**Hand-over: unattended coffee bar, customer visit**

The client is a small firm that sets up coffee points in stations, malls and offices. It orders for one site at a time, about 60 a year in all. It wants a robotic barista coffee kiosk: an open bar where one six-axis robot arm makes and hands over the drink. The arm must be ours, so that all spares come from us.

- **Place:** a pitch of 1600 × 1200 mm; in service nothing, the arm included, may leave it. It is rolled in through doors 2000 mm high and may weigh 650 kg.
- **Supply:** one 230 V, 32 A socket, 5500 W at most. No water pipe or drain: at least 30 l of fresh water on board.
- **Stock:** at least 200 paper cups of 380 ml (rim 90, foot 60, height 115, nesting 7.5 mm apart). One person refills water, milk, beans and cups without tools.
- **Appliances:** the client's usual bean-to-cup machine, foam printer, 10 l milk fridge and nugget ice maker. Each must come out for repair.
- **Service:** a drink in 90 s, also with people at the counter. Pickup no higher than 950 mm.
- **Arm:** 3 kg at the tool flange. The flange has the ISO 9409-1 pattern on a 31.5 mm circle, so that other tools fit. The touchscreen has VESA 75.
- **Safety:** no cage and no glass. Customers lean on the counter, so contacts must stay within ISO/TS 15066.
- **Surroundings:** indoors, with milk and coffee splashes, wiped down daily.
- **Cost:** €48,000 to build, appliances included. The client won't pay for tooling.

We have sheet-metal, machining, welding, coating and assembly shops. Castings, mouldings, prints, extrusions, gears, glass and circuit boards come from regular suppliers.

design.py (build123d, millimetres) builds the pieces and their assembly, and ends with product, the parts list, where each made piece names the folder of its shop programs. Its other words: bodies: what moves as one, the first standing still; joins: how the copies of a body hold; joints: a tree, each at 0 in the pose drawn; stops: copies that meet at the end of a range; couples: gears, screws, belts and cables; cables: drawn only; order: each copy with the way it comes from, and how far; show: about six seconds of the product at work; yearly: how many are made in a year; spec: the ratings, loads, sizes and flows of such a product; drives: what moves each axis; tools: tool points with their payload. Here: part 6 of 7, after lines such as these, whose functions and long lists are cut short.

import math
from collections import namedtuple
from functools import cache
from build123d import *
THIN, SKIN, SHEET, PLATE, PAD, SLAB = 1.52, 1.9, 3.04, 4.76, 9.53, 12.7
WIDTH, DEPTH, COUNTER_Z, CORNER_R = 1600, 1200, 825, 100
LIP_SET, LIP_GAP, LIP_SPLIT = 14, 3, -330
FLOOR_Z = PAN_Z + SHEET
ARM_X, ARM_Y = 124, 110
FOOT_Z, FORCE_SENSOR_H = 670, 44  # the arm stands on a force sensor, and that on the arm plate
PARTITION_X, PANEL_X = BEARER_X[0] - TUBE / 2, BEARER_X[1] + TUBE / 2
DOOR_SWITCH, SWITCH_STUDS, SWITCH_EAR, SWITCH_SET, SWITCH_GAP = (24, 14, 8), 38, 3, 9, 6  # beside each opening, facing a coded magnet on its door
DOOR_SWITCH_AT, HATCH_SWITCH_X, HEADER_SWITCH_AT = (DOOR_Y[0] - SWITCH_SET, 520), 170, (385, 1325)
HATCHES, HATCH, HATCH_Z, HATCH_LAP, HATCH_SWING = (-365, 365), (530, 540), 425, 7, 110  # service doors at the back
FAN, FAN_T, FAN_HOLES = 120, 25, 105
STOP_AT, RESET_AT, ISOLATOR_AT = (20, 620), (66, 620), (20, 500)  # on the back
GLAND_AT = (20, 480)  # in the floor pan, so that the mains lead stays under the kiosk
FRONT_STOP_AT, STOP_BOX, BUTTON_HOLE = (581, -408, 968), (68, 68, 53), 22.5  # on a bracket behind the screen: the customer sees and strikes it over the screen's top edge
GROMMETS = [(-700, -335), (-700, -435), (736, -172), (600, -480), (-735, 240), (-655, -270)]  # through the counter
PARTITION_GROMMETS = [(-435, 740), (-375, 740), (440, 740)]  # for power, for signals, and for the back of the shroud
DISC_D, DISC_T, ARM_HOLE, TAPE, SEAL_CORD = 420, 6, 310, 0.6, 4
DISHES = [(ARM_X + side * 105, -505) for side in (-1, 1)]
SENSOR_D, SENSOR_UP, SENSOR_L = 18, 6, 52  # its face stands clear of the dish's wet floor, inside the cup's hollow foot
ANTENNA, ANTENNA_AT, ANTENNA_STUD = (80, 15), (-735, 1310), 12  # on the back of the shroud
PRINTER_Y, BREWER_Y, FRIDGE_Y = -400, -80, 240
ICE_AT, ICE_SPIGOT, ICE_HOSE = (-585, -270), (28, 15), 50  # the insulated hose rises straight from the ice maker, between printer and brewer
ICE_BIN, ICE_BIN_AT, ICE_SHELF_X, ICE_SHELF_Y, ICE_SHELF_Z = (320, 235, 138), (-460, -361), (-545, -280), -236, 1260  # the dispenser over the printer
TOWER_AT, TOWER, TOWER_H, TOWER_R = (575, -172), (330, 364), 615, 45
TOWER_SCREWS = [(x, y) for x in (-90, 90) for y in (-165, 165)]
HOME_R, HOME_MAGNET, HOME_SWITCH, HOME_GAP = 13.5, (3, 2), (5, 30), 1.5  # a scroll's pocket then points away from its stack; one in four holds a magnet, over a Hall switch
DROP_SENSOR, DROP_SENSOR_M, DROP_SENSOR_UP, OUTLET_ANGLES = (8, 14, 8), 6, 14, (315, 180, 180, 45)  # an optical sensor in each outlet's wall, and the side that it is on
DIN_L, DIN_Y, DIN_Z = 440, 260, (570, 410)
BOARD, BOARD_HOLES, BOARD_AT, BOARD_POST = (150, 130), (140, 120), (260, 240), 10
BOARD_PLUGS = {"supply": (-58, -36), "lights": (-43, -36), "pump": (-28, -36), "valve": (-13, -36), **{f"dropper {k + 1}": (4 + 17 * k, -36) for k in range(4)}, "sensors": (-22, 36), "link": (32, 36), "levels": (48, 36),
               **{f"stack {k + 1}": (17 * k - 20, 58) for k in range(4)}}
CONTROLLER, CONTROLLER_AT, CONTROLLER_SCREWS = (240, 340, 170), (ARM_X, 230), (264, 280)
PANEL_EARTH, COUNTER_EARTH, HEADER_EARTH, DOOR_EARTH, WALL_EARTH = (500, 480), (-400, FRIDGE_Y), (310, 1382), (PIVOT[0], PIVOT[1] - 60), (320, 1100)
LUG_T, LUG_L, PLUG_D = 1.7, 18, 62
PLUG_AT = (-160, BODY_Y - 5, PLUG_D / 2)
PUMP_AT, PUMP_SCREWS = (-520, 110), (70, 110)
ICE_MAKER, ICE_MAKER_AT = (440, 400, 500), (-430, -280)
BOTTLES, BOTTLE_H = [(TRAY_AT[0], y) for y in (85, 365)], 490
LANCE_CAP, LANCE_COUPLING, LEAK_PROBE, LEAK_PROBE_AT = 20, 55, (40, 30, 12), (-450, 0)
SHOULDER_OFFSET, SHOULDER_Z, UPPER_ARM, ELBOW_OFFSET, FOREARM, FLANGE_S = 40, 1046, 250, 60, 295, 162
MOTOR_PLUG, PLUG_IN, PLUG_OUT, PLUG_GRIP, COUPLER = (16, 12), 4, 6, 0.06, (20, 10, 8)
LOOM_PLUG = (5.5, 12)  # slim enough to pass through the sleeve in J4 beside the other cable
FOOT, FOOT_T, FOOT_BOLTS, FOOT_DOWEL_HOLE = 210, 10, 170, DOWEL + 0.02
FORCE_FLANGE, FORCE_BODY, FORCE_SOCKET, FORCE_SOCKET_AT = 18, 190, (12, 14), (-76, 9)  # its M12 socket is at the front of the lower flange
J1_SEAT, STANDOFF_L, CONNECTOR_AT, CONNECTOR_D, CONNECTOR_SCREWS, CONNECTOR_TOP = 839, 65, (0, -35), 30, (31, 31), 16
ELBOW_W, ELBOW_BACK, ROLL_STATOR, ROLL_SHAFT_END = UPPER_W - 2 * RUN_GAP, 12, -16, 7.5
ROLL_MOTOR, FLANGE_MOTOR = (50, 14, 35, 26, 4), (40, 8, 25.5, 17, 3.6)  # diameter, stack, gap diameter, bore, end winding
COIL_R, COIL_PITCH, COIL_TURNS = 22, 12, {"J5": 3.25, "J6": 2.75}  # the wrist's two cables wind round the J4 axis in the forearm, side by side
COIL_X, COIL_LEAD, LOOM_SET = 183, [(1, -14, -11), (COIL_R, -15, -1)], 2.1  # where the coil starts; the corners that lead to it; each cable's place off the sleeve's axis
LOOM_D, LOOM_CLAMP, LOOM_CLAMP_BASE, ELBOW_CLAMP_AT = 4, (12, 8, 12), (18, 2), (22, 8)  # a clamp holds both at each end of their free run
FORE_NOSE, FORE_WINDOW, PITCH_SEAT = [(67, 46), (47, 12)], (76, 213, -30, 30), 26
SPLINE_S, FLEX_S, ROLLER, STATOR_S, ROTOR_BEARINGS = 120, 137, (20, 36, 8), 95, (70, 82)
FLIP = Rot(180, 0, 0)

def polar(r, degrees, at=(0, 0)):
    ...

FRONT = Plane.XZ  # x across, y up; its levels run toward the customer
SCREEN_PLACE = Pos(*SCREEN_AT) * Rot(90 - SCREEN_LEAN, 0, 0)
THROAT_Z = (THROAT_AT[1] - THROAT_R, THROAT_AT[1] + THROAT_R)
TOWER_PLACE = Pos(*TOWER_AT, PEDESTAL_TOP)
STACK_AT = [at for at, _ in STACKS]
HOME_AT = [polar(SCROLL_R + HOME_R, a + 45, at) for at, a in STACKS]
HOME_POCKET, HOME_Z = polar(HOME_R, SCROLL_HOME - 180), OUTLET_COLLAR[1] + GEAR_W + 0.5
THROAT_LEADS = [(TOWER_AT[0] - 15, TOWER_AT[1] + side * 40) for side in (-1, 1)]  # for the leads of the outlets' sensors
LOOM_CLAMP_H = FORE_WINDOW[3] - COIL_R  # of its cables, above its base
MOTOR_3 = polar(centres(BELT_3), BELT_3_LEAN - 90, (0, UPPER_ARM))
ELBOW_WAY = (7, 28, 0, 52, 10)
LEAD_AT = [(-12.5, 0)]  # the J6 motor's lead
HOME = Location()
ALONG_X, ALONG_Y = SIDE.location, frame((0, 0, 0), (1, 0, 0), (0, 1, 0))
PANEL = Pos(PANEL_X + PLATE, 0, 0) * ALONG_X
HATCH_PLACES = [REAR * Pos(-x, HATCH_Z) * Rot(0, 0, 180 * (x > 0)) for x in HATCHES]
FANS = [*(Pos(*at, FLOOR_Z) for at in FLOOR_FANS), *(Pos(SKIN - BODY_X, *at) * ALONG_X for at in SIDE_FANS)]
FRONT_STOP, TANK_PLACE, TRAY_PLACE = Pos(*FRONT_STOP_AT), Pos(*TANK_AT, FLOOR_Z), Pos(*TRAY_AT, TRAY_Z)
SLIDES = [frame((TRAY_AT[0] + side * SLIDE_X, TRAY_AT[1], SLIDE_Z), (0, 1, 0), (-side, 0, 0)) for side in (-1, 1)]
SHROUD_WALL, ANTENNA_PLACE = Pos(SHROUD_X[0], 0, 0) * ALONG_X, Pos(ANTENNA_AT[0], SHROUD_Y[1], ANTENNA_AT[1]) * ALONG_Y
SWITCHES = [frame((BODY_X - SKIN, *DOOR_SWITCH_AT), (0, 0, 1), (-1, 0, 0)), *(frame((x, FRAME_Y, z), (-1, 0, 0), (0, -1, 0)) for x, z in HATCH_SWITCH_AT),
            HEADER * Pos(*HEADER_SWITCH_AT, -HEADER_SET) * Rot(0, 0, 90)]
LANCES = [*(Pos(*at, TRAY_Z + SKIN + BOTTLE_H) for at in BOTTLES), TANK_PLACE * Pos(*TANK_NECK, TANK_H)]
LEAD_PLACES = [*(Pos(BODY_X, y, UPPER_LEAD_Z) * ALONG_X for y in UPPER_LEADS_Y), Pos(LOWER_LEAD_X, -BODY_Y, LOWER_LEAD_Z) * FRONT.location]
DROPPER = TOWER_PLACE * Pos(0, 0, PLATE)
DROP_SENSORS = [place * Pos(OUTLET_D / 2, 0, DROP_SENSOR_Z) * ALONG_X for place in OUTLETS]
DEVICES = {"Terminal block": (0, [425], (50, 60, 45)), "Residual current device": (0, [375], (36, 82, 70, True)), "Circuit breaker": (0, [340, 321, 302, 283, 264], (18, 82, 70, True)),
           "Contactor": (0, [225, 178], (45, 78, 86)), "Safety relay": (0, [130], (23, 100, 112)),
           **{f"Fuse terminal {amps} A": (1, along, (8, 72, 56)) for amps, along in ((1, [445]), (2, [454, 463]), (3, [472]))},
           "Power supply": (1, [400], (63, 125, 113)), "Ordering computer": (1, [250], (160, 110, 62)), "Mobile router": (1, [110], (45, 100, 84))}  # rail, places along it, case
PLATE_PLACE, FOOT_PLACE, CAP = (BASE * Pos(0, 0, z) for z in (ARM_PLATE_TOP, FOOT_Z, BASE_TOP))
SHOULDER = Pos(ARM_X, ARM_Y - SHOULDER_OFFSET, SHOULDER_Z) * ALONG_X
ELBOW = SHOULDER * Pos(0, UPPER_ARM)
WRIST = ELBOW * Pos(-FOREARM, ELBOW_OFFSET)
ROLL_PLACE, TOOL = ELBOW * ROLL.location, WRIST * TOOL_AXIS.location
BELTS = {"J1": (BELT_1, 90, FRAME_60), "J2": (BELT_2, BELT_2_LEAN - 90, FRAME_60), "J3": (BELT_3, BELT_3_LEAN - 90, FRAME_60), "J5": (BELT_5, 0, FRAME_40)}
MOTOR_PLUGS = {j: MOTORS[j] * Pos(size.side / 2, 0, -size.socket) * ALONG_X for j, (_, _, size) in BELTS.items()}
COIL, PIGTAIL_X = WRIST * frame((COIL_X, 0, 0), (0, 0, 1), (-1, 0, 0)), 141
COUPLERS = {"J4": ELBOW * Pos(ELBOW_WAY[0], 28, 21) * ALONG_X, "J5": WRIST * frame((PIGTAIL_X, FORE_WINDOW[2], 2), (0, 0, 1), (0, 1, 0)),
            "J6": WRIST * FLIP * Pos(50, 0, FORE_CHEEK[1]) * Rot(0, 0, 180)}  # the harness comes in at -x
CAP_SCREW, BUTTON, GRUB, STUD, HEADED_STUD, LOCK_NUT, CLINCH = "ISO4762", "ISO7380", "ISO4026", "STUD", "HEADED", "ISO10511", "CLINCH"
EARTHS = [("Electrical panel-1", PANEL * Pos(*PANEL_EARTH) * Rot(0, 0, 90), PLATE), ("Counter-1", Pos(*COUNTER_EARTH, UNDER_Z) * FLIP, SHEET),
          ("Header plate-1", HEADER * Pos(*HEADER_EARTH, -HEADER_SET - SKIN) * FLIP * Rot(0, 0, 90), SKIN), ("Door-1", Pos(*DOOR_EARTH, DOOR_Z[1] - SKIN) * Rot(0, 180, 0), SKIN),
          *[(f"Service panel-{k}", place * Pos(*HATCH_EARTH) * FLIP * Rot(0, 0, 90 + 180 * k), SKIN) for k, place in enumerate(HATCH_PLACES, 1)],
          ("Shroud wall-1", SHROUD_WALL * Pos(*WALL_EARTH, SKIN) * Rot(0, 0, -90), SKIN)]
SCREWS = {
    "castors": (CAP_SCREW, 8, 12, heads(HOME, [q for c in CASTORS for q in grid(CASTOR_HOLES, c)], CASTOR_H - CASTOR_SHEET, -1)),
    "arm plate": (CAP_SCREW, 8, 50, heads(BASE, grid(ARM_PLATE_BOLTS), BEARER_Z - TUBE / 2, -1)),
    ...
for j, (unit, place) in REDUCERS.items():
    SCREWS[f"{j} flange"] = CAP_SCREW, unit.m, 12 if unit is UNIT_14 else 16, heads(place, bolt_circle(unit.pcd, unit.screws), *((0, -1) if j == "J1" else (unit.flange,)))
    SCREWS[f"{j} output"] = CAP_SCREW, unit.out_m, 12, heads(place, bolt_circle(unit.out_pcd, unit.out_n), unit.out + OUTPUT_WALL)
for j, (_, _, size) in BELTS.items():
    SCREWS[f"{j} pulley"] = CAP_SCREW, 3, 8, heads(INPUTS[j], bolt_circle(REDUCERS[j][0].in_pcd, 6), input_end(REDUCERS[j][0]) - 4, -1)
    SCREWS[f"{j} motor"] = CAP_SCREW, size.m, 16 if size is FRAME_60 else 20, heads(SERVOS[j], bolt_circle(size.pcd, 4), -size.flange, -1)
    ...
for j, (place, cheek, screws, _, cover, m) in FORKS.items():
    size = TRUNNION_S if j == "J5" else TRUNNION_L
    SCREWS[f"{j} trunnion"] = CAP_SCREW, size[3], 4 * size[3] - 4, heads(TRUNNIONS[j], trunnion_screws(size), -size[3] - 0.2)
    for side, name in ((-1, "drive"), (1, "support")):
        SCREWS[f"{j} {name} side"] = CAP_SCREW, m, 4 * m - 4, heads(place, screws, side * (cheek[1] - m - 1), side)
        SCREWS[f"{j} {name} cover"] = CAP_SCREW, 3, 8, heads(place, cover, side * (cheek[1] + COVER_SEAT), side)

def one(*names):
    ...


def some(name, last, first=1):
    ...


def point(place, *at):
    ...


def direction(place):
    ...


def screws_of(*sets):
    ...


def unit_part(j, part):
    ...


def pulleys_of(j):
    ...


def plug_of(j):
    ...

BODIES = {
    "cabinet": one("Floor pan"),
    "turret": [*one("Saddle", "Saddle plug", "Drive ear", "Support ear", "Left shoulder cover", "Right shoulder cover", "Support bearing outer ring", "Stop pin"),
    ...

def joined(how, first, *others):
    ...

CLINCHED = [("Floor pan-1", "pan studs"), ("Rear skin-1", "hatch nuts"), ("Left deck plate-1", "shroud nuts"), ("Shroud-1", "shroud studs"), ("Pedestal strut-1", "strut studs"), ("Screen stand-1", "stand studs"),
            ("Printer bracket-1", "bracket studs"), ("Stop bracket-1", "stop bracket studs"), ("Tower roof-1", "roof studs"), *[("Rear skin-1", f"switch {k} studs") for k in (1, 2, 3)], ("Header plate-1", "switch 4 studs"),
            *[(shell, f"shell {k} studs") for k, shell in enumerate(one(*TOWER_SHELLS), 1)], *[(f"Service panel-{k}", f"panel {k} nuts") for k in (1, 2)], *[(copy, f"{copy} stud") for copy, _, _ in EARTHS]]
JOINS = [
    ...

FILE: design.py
    [*one("Sleeve bearing outer ring", "Sleeve bridge"), "glue"], [*one("Sleeve bearing inner ring", "Roll cable sleeve"), "glue"],
    *[q for k, side in enumerate(one("Support ear", "Support cheek"), 1) for q in joined("glue", side, f"Support bearing outer ring-{k}", f"Stop pin-{k}")],
    *joined("glue", "Upper arm-1", *some("Stop buffer", 2)), *joined("glue", "Elbow housing-1", *some("Stop buffer", 4, 3)),
    *[[f"Trunnion-{k}", f"{name}-{k}", how] for k in (1, 2) for name, how in (("Trunnion bush", "glue"), ("Support bearing inner ring", "press"))],
    *[[*one(a, b), "press"] for a, b in (("Wrist bearing inner ring", "Wrist trunnion"), ("Flange seal", "Bearing retainer"), ("Flange dowel", "Tool flange"))],
    *joined("press", "J6 rotor shaft-1", *some("Rotor bearing inner ring", 2)),
    *joined("press", "Arm plate-1", *some("Dowel", 14, 13)), *joined("glue", "Base force sensor-1", *some("Dowel", 16, 15)),  # a press would overload the sensor
    [*one("Saddle plug", "Saddle"), "press"], *[[plug_of(j), f"{j} motor-1", "press"] for j in BELTS],
    *[q for k, core in enumerate(one("Saddle", "Upper arm", "Forearm")) for q in joined("press", core, *some("Dowel", 4 * k + 4, 4 * k + 1))],
    *[[f"Cup tube-{k}", f"Tube socket-{k}", "rests"] for k in range(1, 5)],
    *[[f"{name}-{k}", f"DIN rail-{rail + 1}", "snap"] for name, (rail, along, _) in DEVICES.items() for k in range(1, len(along) + 1)],
    *[[copy, "Counter-1", "rests"] for copy in one("Foam printer", "Espresso machine", "Milk fridge")], [*one("Bean hopper", "Espresso machine"), "rests"],
    *[[copy, "Floor pan-1", "rests"] for copy in one("Waste tank", "Ice maker")], *[[copy, "Bottle tray-1", "rests"] for copy in some("Water bottle", 2)],
    *[[f"Suction lance-{k}", f"Water bottle-{k}", "rests"] for k in (1, 2)], [*one("Tank level switch", "Waste tank"), "rests"],
    *[[f"Harness plug-{k}", f"Harness connector-{k}", "press"] for k in (1, 2, 3)],

    [*one("Base seal", "Seal collar"), "press"],  # the cord is squeezed by a fifth between its groove and the base tube
]

ABOVE, BELOW, LEFT, RIGHT, BEFORE, BEHIND = [0, 0, 1], [0, 0, -1], [-1, 0, 0], [1, 0, 0], [0, -1, 0], [0, 1, 0]


def put(copies, way=None, travel=40):
    copies = [copies if copies[0] == "@" or copies.rpartition("-")[2].isdigit() else f"{copies}-1"] if isinstance(copies, str) else list(copies)
    return {"put": copies, **({"from": way, "travel": travel} if way else {})}


def carry(copies, *path):
    return {"put": copies, "path": path}


def drive_in(key, travel=0):
    _, _, length, places = SCREWS[key]
    return put(screws_of(key), direction(places[0]), travel or length + 4)


def in_pairs(copies, lift, aside, leave):
    """Sets of four under cover: the left and the right pairs come in by opposite ways."""
    return [carry([copy for k, copy in enumerate(copies) if k // 2 % 2 == right], [0, 0, lift], [aside if right else -aside, 0, 0], leave) for right in (0, 1)]


def by_hatch(copies, lift, aside=0):
    """In through a service opening at the back."""
    return carry(copies, [0, 0, lift], *([[aside, 0, 0]] if aside else []), [0, DEPTH, 0])


def group(name, *steps):
    """Steps done aside."""
    return {"group": name, "steps": list(steps)}


def built(name, way, travel, *steps):
    """A group, and the step that brings it straight in."""
    return [group(name, *steps), put(f"@{name}", way, travel)]


def clinch(sheet):
    """A sheet, and the studs or nuts that are pressed into it before it is welded or coated."""
    sets = [(key, *SCREWS[key]) for copy, key in CLINCHED if copy == sheet]
    return [put(sheet), *[put(screws_of(key), direction(places[0] if kind == CLINCH else places[0] * FLIP), 25) for key, kind, _, _, places in sets]]


def clinched(sheet, way, travel=40):
    return built(f"clinched {sheet}", way, travel, *clinch(sheet))


def fit_earth(k):
    copy, place, _ = EARTHS[k - 1]
    return [put(f"Earth lug-{k}", direction(place), 20), put(f"Spring washer-{k}", direction(place), 20), drive_in(f"{copy} nut", 20)]


def fit_reducer(j, way):
    return [put([unit_part(j, part) for part in ("housing", "output", "input")], way, 60), drive_in(f"{j} flange")]


def fit_plug(j, *path):
    return carry([plug_of(j)], [(PLUG_IN + 0.5) * v for v in direction(MOTOR_PLUGS[j])], *path)


def fit_coupler(k, way):
    """A socket, and the loom's plug in it."""
    along = direction(list(COUPLERS.values())[k - 1] * ALONG_X)
    return [put(f"Harness connector-{k}", way), carry([f"Harness plug-{k}"], [-(LOOM_PLUG[1] / 2 + 0.5) * v for v in along], [40 * v for v in way])]


def fit_slide(k):
    return built(f"slide {k}", ABOVE, 120, put(f"Slide bracket-{k}"), put([f"Slide {part} rail-{k}" for part in ("cabinet", "middle", "drawer")], direction(SLIDES[k - 1])), drive_in(f"slide {k}", 30))


def drive_each(key):
    """Screws that point different ways."""
    return [put(screw, direction(place), 20) for screw, place in zip(screws_of(key), SCREWS[key][3])]


def hinge_parts(name, k):
    return [f"{name} hinge base-{k}", f"{name} hinge leaf-{k}"]


def fit_service_door(k):
    """Its cam is hooked behind the skin, and the hinges are then swung home."""
    side, name = math.copysign(1, HATCHES[k - 1]), f"service panel {k}"
    return [group(name, *clinch(f"Service panel-{k}"), *fit_earth(4 + k), *[put(hinge_parts("Panel", n), BEHIND) for n in (2 * k - 1, 2 * k)], drive_in(f"panel {k} hinges"),
                  put([f"Latch body-{k + 1}", f"Latch knob-{k + 1}"], BEHIND), put([f"Latch nut-{k + 1}", f"Door magnet-{k + 1}"], BEFORE), put(f"Panel latch cam-{k}", BEFORE), drive_in(f"latch {k + 1}")),
            {**carry([f"@{name}"], [16 * side, 0, 0], [0, 60, 0]), "turn": {"at": point(HATCH_PLACES[k - 1], -HATCH[0] / 2 - HATCH_LAP, 0), "axis": ABOVE, "angle": 0.3 * side}}]


def fit_motor(j, plate, shaft, way):
    return [*built(f"{j} motor set", way, 150, put(one(f"{j} motor", f"{j} motor shaft")), put(f"Motor plate-{plate}", shaft), drive_in(f"{j} motor", 130), drive_in(f"{j} motor nuts", 20),
                   put(pulleys_of(j)[0], shaft), drive_in(f"{j} hub")), drive_in(f"{j} plate")]


def fit_belt(j):
    return {"put": one(f"{j} belt"), "in_place": "wound"}  # an endless belt, slipped on with the motor slid in and then tensioned


# the arm is built and tested on the bench, and goes into the kiosk whole
ARM_ORDER = [
    put("Base tube"), put("Arm foot", BELOW), drive_in("base tube"), put("Base connector", ABOVE, 220), put("Encoder battery", BELOW), drive_in("connector"), drive_in("battery"),
    *built("force sensor", BELOW, 60, put("Base force sensor"), put(some("Dowel", 16, 15), ABOVE)), drive_in("foot"),
    *built("J1 drive", ABOVE, 200, put("Base cap"), *fit_reducer("J1", BELOW), put(pulleys_of("J1")[1], BELOW), drive_in("J1 pulley"), put(some("Motor standoff", 4), BELOW),
           *fit_motor("J1", 1, ABOVE, BELOW), fit_belt("J1"), fit_plug("J1", [80, 0, 0])), drive_in("base cap"), put("Belt guard", BEHIND), drive_in("guard"),
    *built("lit disc", ABOVE, 80, put("Lit disc"), put("Seal collar", ABOVE), put("Disc light", BELOW), put("Base seal", ABOVE)),
    *built("saddle", ABOVE, 40, put("Saddle"), put(some("Dowel", 2), LEFT), put(some("Dowel", 4, 3), RIGHT)), drive_in("J1 output"),
    *[put(half, ABOVE, 200) for half in some("Base cable sleeve", 2)], drive_in("base sleeve", 120), put("Saddle plug", ABOVE),
    *built("drive ear", LEFT, 60, put("Drive ear"), *fit_reducer("J2", RIGHT), put(pulleys_of("J2")[1], LEFT), drive_in("J2 pulley")), drive_in("J2 drive side"),
    *built("upper arm", RIGHT, 100, put("Upper arm"), put(some("Dowel", 6, 5), LEFT), put(some("Dowel", 8, 7), RIGHT)), drive_in("J2 output"), put("Trunnion", RIGHT), drive_in("J2 trunnion"), put("Trunnion bush", RIGHT),
    put(one("Support bearing inner ring", "Support bearing outer ring"), RIGHT), put(some("Stop buffer", 2), RIGHT), *built("support ear", RIGHT, 40, put("Support ear"), put("Stop pin", LEFT)), drive_in("J2 support side"),
    *fit_motor("J2", 2, LEFT, LEFT), fit_belt("J2"), fit_plug("J2", [100, 0, 0]),
    *built("drive cheek", LEFT, 60, put("Drive cheek"), *fit_reducer("J3", RIGHT), put(pulleys_of("J3")[1], LEFT), drive_in("J3 pulley")), drive_in("J3 drive side"),
    *built("elbow", RIGHT, 100, put("Elbow housing"), put("J4 stator", BEHIND, 80), *fit_reducer("J4", BEFORE),
           *built("J4 rotor", BEHIND, 90, put("J4 rotor shaft"), put("J4 rotor", BEHIND), put("J4 encoder ring", BEHIND)), drive_in("J4 rotor"), put("J4 encoder reader", BEHIND),
           put("Sleeve bridge", BEHIND), drive_in("J4 reader"), put(one("Sleeve bearing inner ring", "Sleeve bearing outer ring"), BEHIND)),
    drive_in("J3 output"), put("Cable clamp", RIGHT), *fit_coupler(1, RIGHT), put("Trunnion-2", RIGHT), drive_in("J3 trunnion"), put("Trunnion bush-2", RIGHT), put(["Support bearing inner ring-2", "Support bearing outer ring-2"], RIGHT),
    put(some("Stop buffer", 4, 3), RIGHT), *built("support cheek", RIGHT, 40, put("Support cheek"), put("Stop pin-2", LEFT)), drive_in("J3 support side"),
    *fit_motor("J3", 3, LEFT, LEFT), fit_belt("J3"), fit_plug("J3", [0, -3, 0], [100, 0, 0]),
    *built("forearm", BEFORE, 40, put("Forearm"), put(some("Dowel", 10, 9), RIGHT), put(some("Dowel", 12, 11), LEFT)), drive_in("J4 output"), put("Roll cable sleeve", BEFORE, 280),
    put("Cable clamp-2", LEFT), *fit_coupler(2, LEFT), put("Forearm filler", RIGHT), put("Forearm filler-2", LEFT),
    *built("wrist drive cheek", RIGHT, 100, put("Wrist drive cheek"), *fit_reducer("J5", LEFT), put(pulleys_of("J5")[1], RIGHT), drive_in("J5 pulley"),
           put(one("J5 motor", "J5 motor shaft"), LEFT, 50), put(pulleys_of("J5")[0], RIGHT), drive_in("J5 hub"), drive_in("J5 motor", 90), drive_in("J5 motor nuts", 20), fit_belt("J5"), fit_plug("J5", [-60, 0, 0])), drive_in("J5 drive side"),
    put("Wrist hub", LEFT, 80), drive_in("J5 output"), put("Wrist trunnion", LEFT), drive_in("J5 trunnion"), put("Wrist bush", LEFT), put(one("Wrist bearing inner ring", "Wrist bearing outer ring"), LEFT),
    put("Wrist support cheek", LEFT), drive_in("J5 support side"), *fit_coupler(3, LEFT), put("J6 encoder reader", BELOW), drive_in("J6 reader", 40), put("Wrist cuff", BELOW, 60),
    # the front bearing is pressed onto the bare shaft by its inner ring; the shaft is then pressed into the rear bearing, whose inner ring lies on the anvil
    *built("J6 motor", BELOW, 40, put("J6 motor housing"), put(one("Rotor bearing inner ring", "Rotor bearing outer ring"), ABOVE), put("J6 stator", BELOW),
           *built("J6 rotor", BELOW, 70, put("J6 rotor shaft"), put(["Rotor bearing inner ring-2", "Rotor bearing outer ring-2"], ABOVE),
                  put("J6 rotor", BELOW), put("J6 wave generator", BELOW), drive_in("wave generator")), put("J6 encoder ring", ABOVE)),
    drive_in("neck", 70),
    *built("wrist nose", BELOW, 40, put("Wrist nose"), put(one("Crossed roller inner ring", "Crossed roller outer ring"), BELOW),
           *built("retainer", BELOW, 20, put("Bearing retainer"), put("Flange seal", BELOW)), *built("tool flange", BELOW, 40, put("Tool flange"), put("Flange dowel", BELOW)),
           put("Clamp ring", ABOVE), put("J6 flexspline", ABOVE), drive_in("flexspline"), put("J6 circular spline", ABOVE), drive_in("circular spline")),
    drive_in("nose", 60), *built("cup holder", BELOW, 40, put("Fork adapter"), put("Cup fork", BELOW), drive_in("fork")), drive_in("adapter", 20),
    put("Elbow hood", ABOVE, 120), drive_in("hood"),
    # the rims and screw wells of the side covers are bedded in peelable silicone sealant
    put([*one("Left shoulder cover", "Left upper arm cover"), "Forearm cover-2"], LEFT, 50), drive_in("J2 drive cover"), drive_in("J3 drive cover"), drive_in("J5 support cover"),
    put(one("Right shoulder cover", "Right upper arm cover", "Forearm cover"), RIGHT, 50), drive_in("J2 support cover"), drive_in("J3 support cover"), drive_in("J5 drive cover"),
]
ORDER = [
    *clinch("Floor pan-1"), put(some("Castor pad", 4) + some("Floor bearer", 2), BELOW), put(some("Long rail", 2), ABOVE), put(some("Cross rail", 4), ABOVE, 60), put("Door stop", ABOVE), put(some("Post", 8), ABOVE),
    put(some("Arm bearer", 2), ABOVE, 200), put("Partition", LEFT), *clinched("Electrical panel-1", RIGHT),
    put(some("Long rail", 4, 3), ABOVE), put(some("Cross rail", 7, 5), ABOVE, 60), *clinched("Left deck plate-1", ABOVE), put("Right deck plate", ABOVE),
    put("Front skin", BEFORE, 600), *built("rear skin", BEHIND, 600, *clinch("Rear skin-1"), put("Pivot bracket", LEFT)), put("Lower lip", ABOVE, 700), put("Lower fascia", ABOVE, 800),
    # the welded cabinet is coated here
    *[put([f"Castor {part}-{k}" for part in ("plate", "fork", "wheel")], BELOW) for k in range(1, 5)],
    *[carry([screws_of("castors")[k] for k in which], [0, 0, -13], aside, [0, 0, -120])
      for which, aside in (((0, 1, 4, 5), [-60, 0, 0]), ((2, 3, 6, 7), [35, 0, 0]), (range(8, 16, 2), [0, -60, 0]), (range(9, 16, 2), [0, 60, 0]))],
    put("Lower light strip", ABOVE, 700), put(some("Skin grommet", 2), LEFT), put("Skin grommet-3", BEHIND),
    put(some("DIN rail", 2), RIGHT), drive_in("rails"), put([f"{name}-{k}" for name, row in DEVICES.items() for k in range(1, len(row[1]) + 1)], RIGHT),
    *fit_earth(1),
    put(some("Board standoff", 4), RIGHT), put("IO board", RIGHT), drive_in("board"), put(some("Partition grommet", 3), RIGHT),
    *[carry(copies, [-150, 0, 0], [0, DEPTH, 0]) for copies in (one("Door switch"), screws_of("switch 1"))],
    *[carry(copies, [0, -80, 0], [0, 0, 200]) for copies in (some("Door switch", 3, 2), screws_of("switch 2", "switch 3"))],
    by_hatch(some("Fan", 2), 80, 43), drive_in("floor fans"), by_hatch(screws_of("floor fan nuts"), 80, 43),
    carry(some("Fan", 4, 3), [200, 0, 0], [0, DEPTH, 0]), drive_in("side fans"), carry(screws_of("side fan nuts"), [200, 0, 0], [0, DEPTH, 0]),
    put("Arm controller", ABOVE, 750), drive_in("controller", 200), by_hatch(one("Ice maker"), 60, 65), by_hatch(one("Pump set", "Leak sensor"), 60), by_hatch(screws_of("pump"), 430),
    *fit_slide(1), *fit_slide(2), drive_in("slide brackets", 120),
    *built("bottle tray", BEHIND, 700, put("Bottle tray"), put(some("Tray end", 2), ABOVE, 80)), *[carry(screws_of(f"tray side {k}"), [inward, 0, 0], [0, 0, 150], [0, DEPTH, 0]) for k, inward in ((1, 60), (2, -60))],
    put(some("Water bottle", 2), ABOVE, 700), put(some("Suction lance", 2), ABOVE, BOTTLE_H),
    group("capped tank", put("Waste tank"), put("Tank level switch", ABOVE, BOTTLE_H)), by_hatch(["@capped tank"], 120, 20),
    put(one("Stop button", "Reset button", "Isolator handle"), BEHIND), put(one("Stop button contacts", "Reset button contacts", "Isolator switch"), BEFORE),
    put("Cable gland", BELOW), by_hatch(one("Cable gland nut"), 80, 130),
    group("arm plate", put("Arm plate"), put(some("Dowel", 14, 13), ABOVE)), carry(["@arm plate"], [0, 0, 100 + FORCE_SENSOR_H], [60, 0, 0], [0, 0, 200]),
    *[step for copies in (some("Bolt sleeve", 4), screws_of("arm plate")) for step in in_pairs(copies, -100, -190, [0, DEPTH, 0])],
    *built("counter", ABOVE, 400, put("Upper fascia"), put("Rear fascia", BEHIND), put("Upper lip", ABOVE, 330), put("Side lip", ABOVE, 330), *clinched("Counter-1", ABOVE), *fit_earth(2),
           put("Upper light strip", BELOW), put("Side light strip", BELOW), put([*some("Counter grommet", len(GROMMETS)), "Ice hose grommet-1", *some("Dish seal", 2)], ABOVE),
           put(some("Pickup dish", 2), ABOVE), drive_in("dishes"), put(some("Cup sensor", 2), BELOW),
           *clinched("Printer bracket-1", ABOVE), drive_in("printer bracket", 20)),

    put("Disc tape", ABOVE, 80), *built("arm", ABOVE, 250, *ARM_ORDER), by_hatch(screws_of("force sensor")[:2], -100, 100), by_hatch(screws_of("force sensor")[2:], -100),

    *built("shroud", ABOVE, 650, *clinch("Shroud-1"), put(some("Wall tab", 5), LEFT), put("Ice shelf", RIGHT, 320), put(some("Shroud edge", 2), RIGHT, 100), *clinched("Header plate-1", RIGHT), *fit_earth(3),
           put("Door switch-4", RIGHT), drive_in("switch 4", 20), put("Antenna", BEHIND), put("Antenna nut", BEFORE),
           *[carry(hinge_parts("Header", k), [0, 0, -10], [60, 0, 0]) for k in (1, 2, 3)], drive_in("shroud hinges", 600),
           *built("header", RIGHT, 40, put("Header"), put([*some("Header magnet", 2), "Door magnet-4"], LEFT), put(some("Header spring washer", 2), RIGHT), drive_in("header")),
           drive_in("header hinges"), carry(screws_of("header nuts"), [-40, 0, 0], [0, 0, -600]), put("Hopper tape", ABOVE), put("Hopper surround", ABOVE)),
    carry(screws_of("shroud"), [0, 0, 120], [-300, 0, 0]), put("Ice dispenser", LEFT, 520), carry(screws_of("ice dispenser"), [0, 0, -60], [-300, 0, 0]),
    group("ice spout", put("Ice spout foot"), put("Ice spout", BELOW)), carry(["@ice spout"], [0, 0, -40], [200, 0, 0]), drive_in("ice spout", 160),
    carry(one("Foam printer", "Foam printer front", "Foam printer display"), [0, 0, 6], [-560, 0, 0]), put(one("Milk fridge", "Milk fridge door", "Milk fridge window", "Milk fridge gasket", "Milk container"), LEFT, 560),
    put(one("Espresso machine", "Espresso machine head", "Espresso machine display", "Drip tray"), LEFT, 600), put("Bean hopper", ABOVE),
    *built("shroud wall", LEFT, 40, *clinch("Shroud wall-1"), *fit_earth(7)), drive_in("shroud wall"),
    *built("pedestal", ABOVE, 40, put("Pedestal wall"), put("Pedestal foot", BELOW), put("Pedestal throat", ABOVE, 400), put("Pedestal deck", ABOVE), *clinched("Pedestal strut-1", BEHIND), put(some("Skin grommet", 5, 4), BELOW)),
    by_hatch(screws_of("pedestal", "strut"), -160, -130),
    *built("droppers", ABOVE, 120, put("Dropper base"), put("Dropper grommet", ABOVE), *[put([f"Dropper gearmotor-{k}", f"Dropper gearmotor shaft-{k}"], BELOW) for k in range(1, 5)], drive_in("gearmotors"),
           put(some("Dropper pinion", 4), ABOVE), *drive_each("pinions"), put(some("Home sensor", 4), BELOW),
           *[step for k, screw in enumerate(drive_each("outlets"), 1) for step in built(f"outlet {k}", ABOVE, 120, put(f"Cup outlet-{k}"), screw)], put(some("Ring gear", 4), ABOVE),
           *[step for k in range(1, 5) for step in built(f"home scroll {k}", ABOVE, 40, put(f"Scroll-{4 * k - 3}"), put(f"Home magnet-{k}", BELOW))], put([f"Scroll-{k}" for k in range(1, 17) if k % 4 != 1], ABOVE)),
    *[put(f"Drop sensor-{k}", direction(place), 20) for k, place in enumerate(DROP_SENSORS, 1)],
    put(some("Dropper spacer", 4), ABOVE, 60), *built("dropper top", ABOVE, 40, put("Dropper top"), put("Dropper grommet-2", ABOVE), put(some("Tube socket", 4), ABOVE), drive_in("sockets")), drive_in("dropper top"),
    put(some("Cup tube", 4), ABOVE), put(some("Cup stack", 4), ABOVE, 650),
    *built("tower", ABOVE, 600, *clinch("Left tower shell-1"), *clinched("Right tower shell-1", RIGHT), put(some("Tower foot", 2), BELOW),
           *[carry(copies, [0, 60, 0], [0, 0, -620]) for copies in (some("Window tape", 2), one("Tower window"))],
           group("roof", *clinch("Tower roof-1"), *[put(hinge_parts("Roof", k), BELOW) for k in (1, 2)], drive_in("roof hinges", 20), put("Tower light", BELOW)),
           carry(["@roof"], [0, -12, 0], [0, 0, 60]), carry(screws_of("tower hinges"), [0, -35, 0], [0, 0, -620])),
    *in_pairs(screws_of("tower"), 300, -TOWER_SCREWS[-1][0], [0, 420, 0]),
    *built("front stop", ABOVE, 40, *clinch("Stop bracket-1"), put(one("Front stop box", "Front stop button"), ABOVE), drive_in("stop box")),
    *built("screen", ABOVE, 40, *clinch("Screen stand-1"), put(one("Touchscreen case", "Touchscreen panel", "Touchscreen gasket"), direction(SCREEN_PLACE)), drive_in("screen")), by_hatch(screws_of("stand", "stop bracket"), -160, -130),
    *built("door", RIGHT, 60, *clinch("Door-1"), *fit_earth(4), put("Door magnet", LEFT)), put("Pivot washer", RIGHT, 60), by_hatch(one("Pivot screw"), 100, -150), by_hatch(["Pivot screw-2"], -100, -150),
    put(screws_of("pivots")[:1], BELOW, 100), by_hatch(screws_of("pivots")[1:], 20, -150), put(one("Latch body", "Latch knob"), RIGHT),
    *[carry(copies, [-150, 0, 0], [0, DEPTH, 0]) for copies in (one("Latch nut"), one("Latch cam"), screws_of("latch 1"))],
    *fit_service_door(1), *fit_service_door(2), drive_in("service panels"), put("Mains plug", BEHIND, 100),
]


def laid(d, through, finish="black rubber"):
    return {"d": d, "finish": finish, "through": [[body, [round(v, 2) for v in at], [round(v, 3) for v in way]] for body, at, way in through]}


def run(radius, corners):
    """Straight runs between corners (body, point), bent to that radius."""
    points = [Vector(*at) for _, at in corners]
    ways = [(b - a).normalized() for a, b in zip(points, points[1:])]
    through = [(corners[0][0], points[0], ways[0])]
    for (body, _), at, before, after in zip(corners[1:], points[1:], ways, ways[1:]):
        reach = radius * math.tan(math.radians(before.get_angle(after) / 2))
        through += [(body, at - before * reach, before), (body, at + after * reach, after)] if reach > 0.5 else [(body, at, after)]
    return through + [(corners[-1][0], points[-1], ways[-1])]


FIXED_BEND, FLEXED_BEND = 3.1, 3.5  # in diameters


def cable(d, corners, finish="black rubber"):
    return laid(d, run(FIXED_BEND * d, corners), finish)


def lead(d, *points, finish="black rubber"):
    return cable(d, [("cabinet", at) for at in points], finish)


def on_link(body, place, *points):
    return [(body, point(place, *at)) for at in points]


def into_plug(body, j, straight=14):
    return on_link(body, MOTOR_PLUGS[j], (0, 0, PLUG_OUT + straight), (0, 0, PLUG_OUT))


def at_coupler(body, j, side, across=0):
    return on_link(body, COUPLERS[j], (side * COUPLER[0] / 2, across, COUPLER[2] / 2))


# the slack that takes up the twist of J1 climbs from the connector to the sleeve in loose laps before the motor
BASE_LAP, BASE_CLIMB = [(-30, -66), (-70, -24), (-48, 0), (36, 0), (42, -52)], (42, 48, 56, 62, 72, 76, 80, 84, 87, 90)
BASE_LOOP = [(*CONNECTOR_AT, CONNECTOR_TOP), *[(*at, z) for at, z in zip([CONNECTOR_AT, *BASE_LAP, *BASE_LAP[:3], (0, 0)], BASE_CLIMB)]]


def from_base(d, corners):
    """Round the laps in the base, which J1 winds and unwinds, and on through the links."""
    laps = len(BASE_LOOP)
    return run(FLEXED_BEND * d, corners[:laps + 1])[:-1] + run(FIXED_BEND * d, corners[laps - 1:])[1:]


def across_roll(j, side, clamp, corner):
    """From the clamp in the elbow, loose through the sleeve and round the coil, to the clamp in the forearm. J4 winds and unwinds the coil, which nothing holds."""
    place, turns = COIL * Rot(0, 0, 90 + 90 * side), COIL_TURNS[j]
    corners = [clamp, *on_link("elbow", ELBOW, corner, (28, 41, 4 + 2.5 * side), (28, ELBOW_OFFSET, LOOM_SET * side)), *on_link("forearm", place, (-LOOM_SET, 0, -20), *COIL_LEAD, (COIL_R, 0, 0))]
    helix, steps = place * Edge.make_helix(COIL_PITCH, turns * COIL_PITCH, COIL_R), round(8 * turns)
    return run(FLEXED_BEND * LOOM_D, corners)[1:-1] + [("forearm", helix @ (k / steps), helix % (k / steps)) for k in range(1, steps)]


def arm_cable(j, d, x, y):
    """From the base connector to a joint's plug; x and y are its place in the bundle."""
    under_motor = MOTOR_3[1] - 37
    way = on_link("cabinet", FOOT_PLACE * Pos(x, y), *BASE_LOOP)
    if j == "J2":
        return laid(d, from_base(d, way + into_plug("turret", j)))
    way += on_link("turret", SHOULDER, (SHOULDER_OFFSET + y, -165 - x, x), (SHOULDER_OFFSET + y, -165 - x, 75 + x), (y, x, 75 + x))
    way += on_link("upper arm", SHOULDER, (4 + y, x, 8 + x))
    if j == "J3":
        return laid(d, from_base(d, way + into_plug("upper arm", j)))
    way += on_link("upper arm", SHOULDER, (12 + y, under_motor, 20), (12 + y, under_motor, 68), (4 + y, UPPER_ARM, 68))
    if j == "J4":
        return laid(d, from_base(d, way + on_link("elbow", ELBOW, (4 + y, 0, 21)) + at_coupler("elbow", j, -1)))
    side, clamp_x, coil_end = 1 if j == "J6" else -1, ELBOW_WAY[1] - LOOM_CLAMP_H, COIL_X - COIL_PITCH * COIL_TURNS[j]
    lane = ELBOW_CLAMP_AT[1] + side * COIL_PITCH / 4
    way += on_link("elbow", ELBOW, (4 + y, 0, lane), (clamp_x, 13, lane), (clamp_x, ELBOW_CLAMP_AT[0] + LOOM_CLAMP[1] / 2, lane))
    onward = [(coil_end, COIL_R, -12), (coil_end - 3, 8, -49), (100, 0, -49)] if j == "J6" else [(coil_end, COIL_R, -24), (PIGTAIL_X, FORE_WINDOW[2] + COUPLER[2] / 2, -24)]
    onward = on_link("forearm", WRIST, (coil_end, COIL_R, 0), *onward) + at_coupler("forearm", j, -1)
    return laid(d, from_base(d, way) + across_roll(j, side, way[-1], (clamp_x, 32, lane)) + run(FIXED_BEND * d, onward))


def wrist_lead(d, across, z, *points):
    """From the connector on the forearm through the J5 trunnion, and on along the tool's axis."""
    return cable(d, at_coupler("forearm", "J6", 1, across) + on_link("forearm", WRIST, (across, across, -49)) + on_link("wrist", WRIST, (across, across, z)) + on_link("wrist", TOOL, *points))


def terminal(name, side, k=0, along=0, rise=40):
    """The mouth of a rail device's upper (1) or lower (-1) terminal, and a corner in line with it."""
    rail, places, (_, height, *_) = DEVICES[name]
    return [point(PANEL, places[k] + along, DIN_Z[rail] + side * (height / 2 + out), 15) for out in (0, rise)]


def jumper(d, a, b):
    return lead(d, *a, *b[::-1])


def plug(name, out=140):
    """A plug on the board, and a corner before it."""
    x, y = BOARD_PLUGS[name]
    return [point(PANEL, BOARD_AT[0] + x, BOARD_AT[1] + y, z) for z in (BOARD_POST + 1.6, out)]


def from_board(d, name, out, *points):
    start = plug(name, out)
    return lead(d, *start, (*start[1][:2], 745), *points)


def earth_wire(k, *points):
    """From an earth point to the upper side of the terminal block."""
    copy, place, _ = EARTHS[k - 1]
    way = [*points, *terminal("Terminal block", 1, along=6 * k - 21, rise=100 + 6 * k)[::-1]]
    body = next((name for name, copies in BODIES.items() if copy in copies), "cabinet")
    return cable(4, on_link(body, place, (LUG_L, 0, 2.8), (LUG_L + 30, 0, 2.8)) + [("cabinet", at) for at in way], "green rubber")


def through_partition(dy, dz):
    return [(x, PARTITION_GROMMETS[0][0] + dy, PARTITION_GROMMETS[0][1] + dz) for x in (-140, 200)]


def to_wet_bay(k, dy, dz, *points):
    y, z = PARTITION_GROMMETS[0][0] + dy, PARTITION_GROMMETS[0][1] + dz
    start = terminal("Circuit breaker", 1, k, rise=z - DIN_Z[0] - 41)
    return lead(8, *start, (245 - 10 * k, start[1][1], z), (245 - 10 * k, y, z), (points[0][0], y, z), *points)


def signal_way(k, *along):
    """Corners in line with place k of the partition's second grommet."""
    return [(x, *polar(11, 45 * k, PARTITION_GROMMETS[1])) for x in along]


def rear_way(k, *along):
    """The same for its third grommet."""
    return [(x, *polar(10, 60 * k, PARTITION_GROMMETS[2])) for x in along]


def behind_fridge(k, top, end):
    """From that height down through the counter, and across into the dry bay."""
    x, y = polar(10, 60 * k, GROMMETS[4])
    return [(x, y, top), (x, y, 750), *rear_way(k, -600, end)]


def switch_lead(k, *points):
    """From a door's switch to the safety relay."""
    return lead(4, *points, *[(x + 8 * k + 8, y, z) for x, y, z in terminal("Safety relay", 1, rise=points[-1][2] - DIN_Z[0] - 50)[::-1]])


def fused(amps, k=0, rise=25):
    return terminal(f"Fuse terminal {amps} A", -1, k, rise=rise)


def to_bottle(k, d, y, start, loop):
    """To a port at the side of a lance, by a loop that lets the tray run out."""
    port = on_link("bottle tray", LANCES[k], (-90 - 20 * k + y, y, LANCE_CAP / 2), (-math.sqrt(30**2 - y**2) if y else -LANCE_COUPLING, y, LANCE_CAP / 2))
    return cable(d, [("cabinet", at) for at in (*start, *loop)] + port, "black rubber" if y else "blue rubber")


def stack_lead(k, n, z, *points):
    """From the board up the pedestal, and between the outlets to a dropper's sensor."""
    x, y = polar(13, 30 * n - 105, GROMMETS[2])
    lane = TOWER_AT[1] + math.copysign(26, STACK_AT[k][1])
    return from_board(2, f"stack {k + 1}", 196 + 3 * n, (x, y, 745), (x, y, z), (TOWER_AT[0] + 120, lane, z), *points)


def drop_lead(k):
    x, y = THROAT_LEADS[k // 2][0] + 2.2 * (k % 2 - 0.5), THROAT_LEADS[k // 2][1]
    z, end = THROAT_Z[1] + 10 + 2 * (k % 2), point(DROP_SENSORS[k], 0, DROP_SENSOR[1] / 2, 9)
    return stack_lead(k, 2 * k + 1, z, (x, TOWER_AT[1] + math.copysign(26, STACK_AT[k][1]), z), (x, y, z), (x, y, THROAT_Z[1] - 8), (*end[:2], THROAT_Z[1] - 8), end)


def data_lead(k, *points):
    """From the computer to an appliance."""
    start = terminal("Ordering computer", 1, along=10 + 20 * k, rise=28 + 6 * k)
    return lead(5, *start, (start[1][0], -150, start[1][2]), *signal_way(k, start[1][0], points[0][0]), *points, finish="blue rubber")


def into_lance(k, x, y, z):
    """A corner at that height, and a port in a lance's cap."""
    port = point(LANCES[k], x, y, LANCE_CAP)
    return [(*port[:2], z), port]


def screen_lead(d, start, dx, dy, *points):
    x, y = GROMMETS[3][0] + dx, GROMMETS[3][1] + dy
    return lead(d, *start, (x, *start[1][1:]), (x, y, 700), (x, y, 858), *points)


CONTROLLER_FRONT, ICE_REAR, BREWER_SIDE = CONTROLLER_AT[1] - CONTROLLER[1] / 2, ICE_MAKER_AT[1] + ICE_MAKER[1] / 2, BREWER_Y - 150
ICE_TOP = FLOOR_Z + ICE_MAKER[2]
FORCE_LEAD = point(PLATE_PLACE * FRONT.location, *FORCE_SOCKET_AT, FOOT / 2 + FORCE_SOCKET[1])
HOSE_LOOPS = [[(-447, 490, 680), (-350, 490, 680)], [(-477, 510, 700), (-410, 510, 700), (-440, 150, 664), (-370, 150, 664)]]
FLOAT_LOOPS = [[(-430, 470, 715), (-364, 470, 690)], [(-430, 490, 725), (-400, 490, 715), (-420, 170, 680), (-384, 170, 664)]]
# each cable holds all the cores of its circuit; ducts, cable ties and hose clamps aren't drawn
CABLES = [
    lead(14, PLUG_AT, (-110, *PLUG_AT[1:]), (*GLAND_AT, 8), (*GLAND_AT, 200), (ISOLATOR_AT[0], 520, 380), (ISOLATOR_AT[0], 520, ISOLATOR_AT[1] - 27)),
    lead(10, (ISOLATOR_AT[0] + 27, 515, ISOLATOR_AT[1]), (230, 515, ISOLATOR_AT[1]), (230, 375, 725), *terminal("Residual current device", 1, rise=114)[::-1]),
    lead(4, *terminal("Terminal block", -1, along=15, rise=14), *[point(PANEL, PANEL_EARTH[0], PANEL_EARTH[1] + LUG_L + up, 2.8) for up in (14, 0)], finish="green rubber"),
    lead(4, (ISOLATOR_AT[0] + 27, 535, ISOLATOR_AT[1]), (215, 535, ISOLATOR_AT[1]), (215, 410, 715), *terminal("Terminal block", 1, along=-15, rise=115)[::-1], finish="green rubber"),  # from the isolator's unswitched earth terminal
    earth_wire(2, (-340, FRIDGE_Y, 750), *through_partition(-6, 10)),
    earth_wire(3, *behind_fridge(1, 1334, 200)),
    earth_wire(4, (640, 440, 520), (560, 432, 724)),
    earth_wire(5, (-540, 540, 580), (-600, 510, 730), (-130, 510, 730), *through_partition(-6, -10)),
    earth_wire(6, (540, 540, 580), (600, 510, 736), (480, 470, 736)),
    earth_wire(7, (-775, 140, 1000), *behind_fridge(4, 930, 200)),
    lead(4, *terminal("Residual current device", -1, along=9, rise=14), *terminal("Terminal block", -1, along=-15, rise=25)[::-1], finish="blue rubber"),

    *[jumper(4, terminal("Residual current device", -1, rise=20 + 6 * k), terminal("Circuit breaker", -1, k, rise=20 + 6 * k)) for k in range(5)],
    jumper(4, terminal("Circuit breaker", 1, 4), terminal("Contactor", 1, along=13, rise=42)),
    lead(4, *terminal("Circuit breaker", 1, 3), point(PANEL, 283, 651, 130), point(PANEL, 400, 500, 130), *terminal("Power supply", 1, rise=27.5)[::-1]),
    # the stop circuit: coils and mirror contacts, the two contactors in series, reset, stop buttons, door switches, safe torque off and force sensor
    *[jumper(4, terminal("Safety relay", 1, along=9 - 4.5 * k, rise=40 - 6 * k), terminal("Contactor", 1, k, rise=51 - 6 * k)) for k in (0, 1)],
    *[jumper(4, *(terminal("Contactor", side, k, -13 * side, 14) for k in (0, 1))) for side in (-1, 1)],
    lead(4, (RESET_AT[0], 535, RESET_AT[1] + 15), (RESET_AT[0], 535, 706), (254, 480, 706), (254, 130, 706), *terminal("Safety relay", 1, rise=86)[::-1]),
    lead(5, point(FRONT_STOP, 19, -STOP_BOX[1] / 2, 15), (600, -469, FRONT_STOP_AT[2] + 15), (600, -469, 718), *terminal("Safety relay", 1, along=-9, rise=98)[::-1]),
    switch_lead(0, *[point(SWITCHES[0], 0, 0, z) for z in (DOOR_SWITCH[2], 40)], (720, DOOR_SWITCH_AT[0], 690)),
    switch_lead(1, *[point(SWITCHES[1], 0, 0, z) for z in (DOOR_SWITCH[2], 40)], *rear_way(5, -HATCH_SWITCH_X, 380)),
    switch_lead(2, *[point(SWITCHES[2], 0, 0, z) for z in (DOOR_SWITCH[2], 30)], (HATCH_SWITCH_X, 490, 760), (390, 490, 760)),
    switch_lead(3, point(SWITCHES[3], -DOOR_SWITCH[0] / 2, 5.5, 5.5), (-234.5, 355, 1305), (-400, 355, 1310), *behind_fridge(2, 1310, 400)),
    lead(5, (STOP_AT[0], 535, STOP_AT[1] + 20), (STOP_AT[0], 535, 712), (260, 480, 712), (260, 125, 712), *terminal("Safety relay", 1, along=-5, rise=92)[::-1]),
    lead(5, *terminal("Safety relay", -1, along=-6, rise=20), point(PANEL, -10, 500, 15), point(PANEL, -110, 730, 15), (245, -110, 730), (245, -110, 230), (90, -20, 230), (90, CONTROLLER_FRONT, 230)),
    lead(6, FORCE_LEAD, (FORCE_LEAD[0], -70, FORCE_LEAD[2]), (FORCE_LEAD[0], -70, 245), (FORCE_LEAD[0], CONTROLLER_FRONT, 245)),
    lead(8, *terminal("Contactor", 1, 1, 13, 121), (265, -60, 730), (265, -60, 200), (200, -20, 200), (200, CONTROLLER_FRONT, 200)),
    lead(6, *terminal("Ordering computer", 1, along=-60, rise=20), point(PANEL, -20, 485, 15), point(PANEL, -85, 730, 15), (255, -85, 730), (255, -85, 170), (160, -20, 170), (160, CONTROLLER_FRONT, 170), finish="blue rubber"),
    lead(16, (ARM_X, 120, FLOOR_Z + CONTROLLER[2]), (ARM_X, 120, 400), point(FOOT_PLACE, *CONNECTOR_AT, -140), point(FOOT_PLACE, *CONNECTOR_AT, -40)),
    jumper(5, terminal("Power supply", 1, along=20, rise=20), terminal("Contactor", -1, along=-13, rise=38.5)),
    lead(5, *terminal("Contactor", -1, 1, -13, 20), point(PANEL, 165, 511, 90), *plug("supply", 90)[::-1]),
    *[jumper(4, terminal("Power supply", 1, along=10 - 5 * n, rise=14 + 5 * n), terminal(f"Fuse terminal {amps} A", 1, k, rise=40.5 + 5 * n)) for n, (amps, k) in enumerate(((1, 0), (2, 0), (2, 1), (3, 0)))],
    jumper(4, fused(3, rise=54), terminal("Ordering computer", -1, along=60, rise=35)),
    jumper(4, terminal("Ordering computer", -1, along=-60, rise=20), terminal("Mobile router", -1, rise=25)),
    lead(5, point(ANTENNA_PLACE, 0, 0, -14), *behind_fridge(3, ANTENNA_AT[1], 490), (490, 110, 740), (490, 110, 500), *[point(PANEL, 110, z, 50) for z in (500, 460)]),
    lead(4, *fused(2, 1), point(PANEL, 463, 349, 125), point(PANEL, 463, 490, 125), point(PANEL, 130, 490, 125), *terminal("Safety relay", -1, rise=30)[::-1]),
    lead(4, *terminal("Ordering computer", -1, along=20, rise=25), point(PANEL, 270, 330, 55), *plug("link", 55)[::-1]),
    # fans
    lead(3, *fused(1, rise=214), point(FANS[1], 40, 55, 57), point(FANS[1], 40, 55, FAN_T)),
    lead(3, *[point(FANS[1], -40, 55, z) for z in (FAN_T, 44)], *[point(FANS[0], 40, 55, z) for z in (44, FAN_T)]),
    lead(3, *fused(1), point(PANEL, 445, 349, 200), point(PANEL, 445, 745, 200), *signal_way(3, 430, -750), *[point(FANS[2], 0, y, FAN_T / 2) for y in (300, FAN / 2)]),
    lead(3, point(FANS[2], FAN / 2, 0, FAN_T / 2), point(FANS[3], -FAN / 2, 0, FAN_T / 2)),
    # the screen's video, supply and touch leads; the last two hang in loops under it
    screen_lead(6, terminal("Ordering computer", 1, along=-20, rise=22), 0, 0, (660, -490, 905), point(SCREEN_PLACE, 120, -40, -30), point(SCREEN_PLACE, 120, -40, 0)),
    screen_lead(3, fused(2, rise=35), 9, -4, (688, -525, 875), (688, -554, 886), (660, -554, 886), (640, -556, 868), (617, -556, 868), (617, -556, 895), point(SCREEN_PLACE, 36, -80, 0)),
    screen_lead(3, terminal("Ordering computer", 1, along=-40, rise=22), -9, -4, (476, -520, 858), (476, -552, 866), (476, -556, 895), point(SCREEN_PLACE, -105, -80, 0)),
    # orders to the brewer, motifs to the printer, portions to the ice maker
    data_lead(0, (-706, -343, 800), (-706, -343, 1020), (-706, BREWER_SIDE, 1020)),
    data_lead(1, (-696, -344, 800), (-696, -344, 900), (-660, -370, 900), (-628, -370, 900)),
    data_lead(2, (-260, PARTITION_GROMMETS[1][0], FLOOR_Z + ICE_MAKER[2])),
    to_wet_bay(0, -7, 0, (-700, -442, 880), (-700, BREWER_SIDE, 880)),
    lead(8, *terminal("Circuit breaker", 1, 1, rise=129), *behind_fridge(0, 880, PANEL_X + PLATE + 15)[::-1][:-1], (GROMMETS[4][0] + 5, FRIDGE_Y, 880), (-705, FRIDGE_Y, 880)),
    to_wet_bay(2, 5, -7, (-300, -430, FLOOR_Z + ICE_MAKER[2])),
    lead(6, (-740, BREWER_SIDE, 930), (-740, PRINTER_Y, 930), (-628, PRINTER_Y, 930)),
    from_board(5, "pump", 130, (430, -435, 752), (-130, -435, 752), (-130, -20, 700), (-610, -20, 700), (-610, PUMP_AT[1], 500), (-610, PUMP_AT[1], FLOOR_Z + 88)),
    from_board(4, "valve", 122, (420, -435, 727), (-120, -435, 727), (-120, -10, 690), (-580, -10, 690), (-580, PUMP_AT[1], 500), (-580, PUMP_AT[1], FLOOR_Z + 130)),
    from_board(4, "lights", 140, (ARM_X + 122, ARM_Y, 760), (ARM_X + 122, ARM_Y, COUNTER_Z + TAPE - 8)),
    *[lead(4, *plug("lights", 100 + 6 * k), point(place, 0, 0, -120), point(place, 0, 0, LIP_GAP)) for k, place in enumerate(LEAD_PLACES)],
    cable(4, on_link("cabinet", HOME, *plug("lights", 145), (*plug("lights", 145)[1][:2], 745), (*GROMMETS[2], 745), (*GROMMETS[2], 1170)) + on_link("cabinet", TOWER_PLACE, (80, 12, -27), (0, 0, -27), (0, 0, 565), (0, 174, 575))
          + on_link("roof", TOWER_PLACE, (0, 174, TOWER_H - SKIN - 5), (0, 140, TOWER_H - SKIN - 5))),
    *[to_bottle(k, 4, -14, [*(start := plug("levels", 96 + 6 * k)), (*start[1][:2], 745), *signal_way(4 + k, 420, -430)], loop) for k, loop in enumerate(FLOAT_LOOPS)],
    from_board(4, "levels", 108, *signal_way(6, 420, -150), *into_lance(2, 18, 0, 730)),
    from_board(4, "levels", 114, *signal_way(7, 420, LEAK_PROBE_AT[0]), (*LEAK_PROBE_AT, 670), (*LEAK_PROBE_AT, FLOOR_Z + LEAK_PROBE[2])),
    *[from_board(4, "sensors", 150 + 6 * k, (420, -380 - 6 * k, 725), (x, -380 - 6 * k, 725), (x, y, 725), (x, y, COUNTER_Z - SENSOR_L)) for k, (x, y) in enumerate(DISHES)],
    *[from_board(4, f"dropper {k + 1}", 170 + 6 * k, (GROMMETS[2][0] + dx, GROMMETS[2][1] + dy, 745), (GROMMETS[2][0] + dx, GROMMETS[2][1] + dy, z), *[(TOWER_AT[0] + x, TOWER_AT[1] + y, z) for x, y in way])
      for k, (dx, dy, z, way) in enumerate(((0, -9, 1160, ((110, -25), (-8, -25), (-8, -68))), (-8, -5, 1160, ((92, -8),)), (0, 9, 1160, ((8, 22), (8, 68))), (8, 5, 1180, ((80, 14), (-68, 8)))))],
    *[stack_lead(k, 2 * k, z, (*end[:2], z), end) for k, at in enumerate(HOME_AT) for z, end in [(1172 - 5 * (at[0] < 0), point(DROPPER, *at, HOME_Z - HOME_GAP - HOME_SWITCH[1]))]],
    *[drop_lead(k) for k in range(4)],
    # from the ice maker to its dispenser: the control lead, the melt drain and the insulated ice hose
    *[lead(d, (-625, y, ICE_TOP), (-625, y, 680), (GROMMETS[5][0], y, 760), (GROMMETS[5][0], y, z), (ICE_BIN_AT[0] - ICE_BIN[0] / 2, y, z), finish=finish)
      for d, y, z, finish in ((5, ICE_AT[1] - 9, ICE_SHELF_Z + 80, "black rubber"), (10, ICE_AT[1] + 6, ICE_SHELF_Z + 25, "grey rubber"))],
    lead(ICE_HOSE, (*ICE_AT, ICE_TOP + ICE_SPIGOT[1]), (*ICE_AT, ICE_SHELF_Z + SKIN - ICE_SPIGOT[1])),
    # hoses: bottles to pump, pump to brewer and ice maker, the drains of brewer and ice maker, milk
    *[to_bottle(k, 10, 0, [(loop[0][0], 125, z) for z in (FLOOR_Z + 290, loop[0][2])], loop) for k, loop in enumerate(HOSE_LOOPS)],
    lead(10, (-477, 95, FLOOR_Z + 290), (-477, 95, 720), (-708, -328, 720), (-708, -328, 980), (-708, BREWER_SIDE, 980), finish="blue rubber"),
    lead(10, (-447, 95, FLOOR_Z + 290), (-447, 95, 560), (-447, ICE_REAR, 560), finish="blue rubber"),
    lead(10, (-692, BREWER_SIDE, 865), (-692, -328, 865), (-692, -328, 770), (-620, 200, 720), *into_lance(2, -12, 10, 690), finish="grey rubber"),
    lead(10, (-410, ICE_REAR, 585), (-430, 300, 620), *into_lance(2, 0, -14, 620), finish="grey rubber"),
    lead(6, (-450, FRIDGE_Y - 125, 1200), (-450, BREWER_Y + 150, 1200), finish="white rubber"),
    # the arm's loom: one hybrid cable for each motor, with its encoder and brake; it is made up and tested whole, and threaded from the base, one plug after another
    cable(6, on_link("cabinet", FOOT_PLACE, (10.5, CONNECTOR_AT[1], 16), (10.5, CONNECTOR_AT[1], 55), (58, 0, 55)) + into_plug("cabinet", "J1", 22)),
    # the five that pass J1 are PUR robot cable for a twist of 360 degrees a metre each way, heat-set to their laps in the base and greased there
    arm_cable("J2", 6, -2.7, -3.1), arm_cable("J3", 6, -2.7, 3.1), arm_cable("J4", 4, 2.7, -4.2),
    # the J5 and J6 cables are also heat-set to their coil in the forearm, and greased in it and in the sleeve
    arm_cable("J5", LOOM_D, 2.7, 0), arm_cable("J6", LOOM_D, 2.7, 4.2),
    cable(4, at_coupler("forearm", "J5", 1) + on_link("forearm", WRIST, (PIGTAIL_X, FORE_WINDOW[2] + COUPLER[2] / 2, 28), (PIGTAIL_X, 0, 28)) + into_plug("forearm", "J5", 13)),
    # the leads of the two frameless motors and of their encoders, and the battery that keeps all turn counters alive
    cable(2.5, at_coupler("elbow", "J4", 1) + on_link("elbow", ELBOW, (10.5, 56, 21), (ROLL_STATOR + ROLL_MOTOR[1] + ROLL_MOTOR[4], 56, 21))),
    cable(2, at_coupler("elbow", "J4", 1, -3) + on_link("elbow", ELBOW, (ELBOW_BACK + 0.8, ELBOW_OFFSET - 13, 18))),
    wrist_lead(3, 0, LEAD_AT[0][0], (-12.9, 0, STATOR_S - 10), (-14.5, 0, STATOR_S - FLANGE_MOTOR[4])),
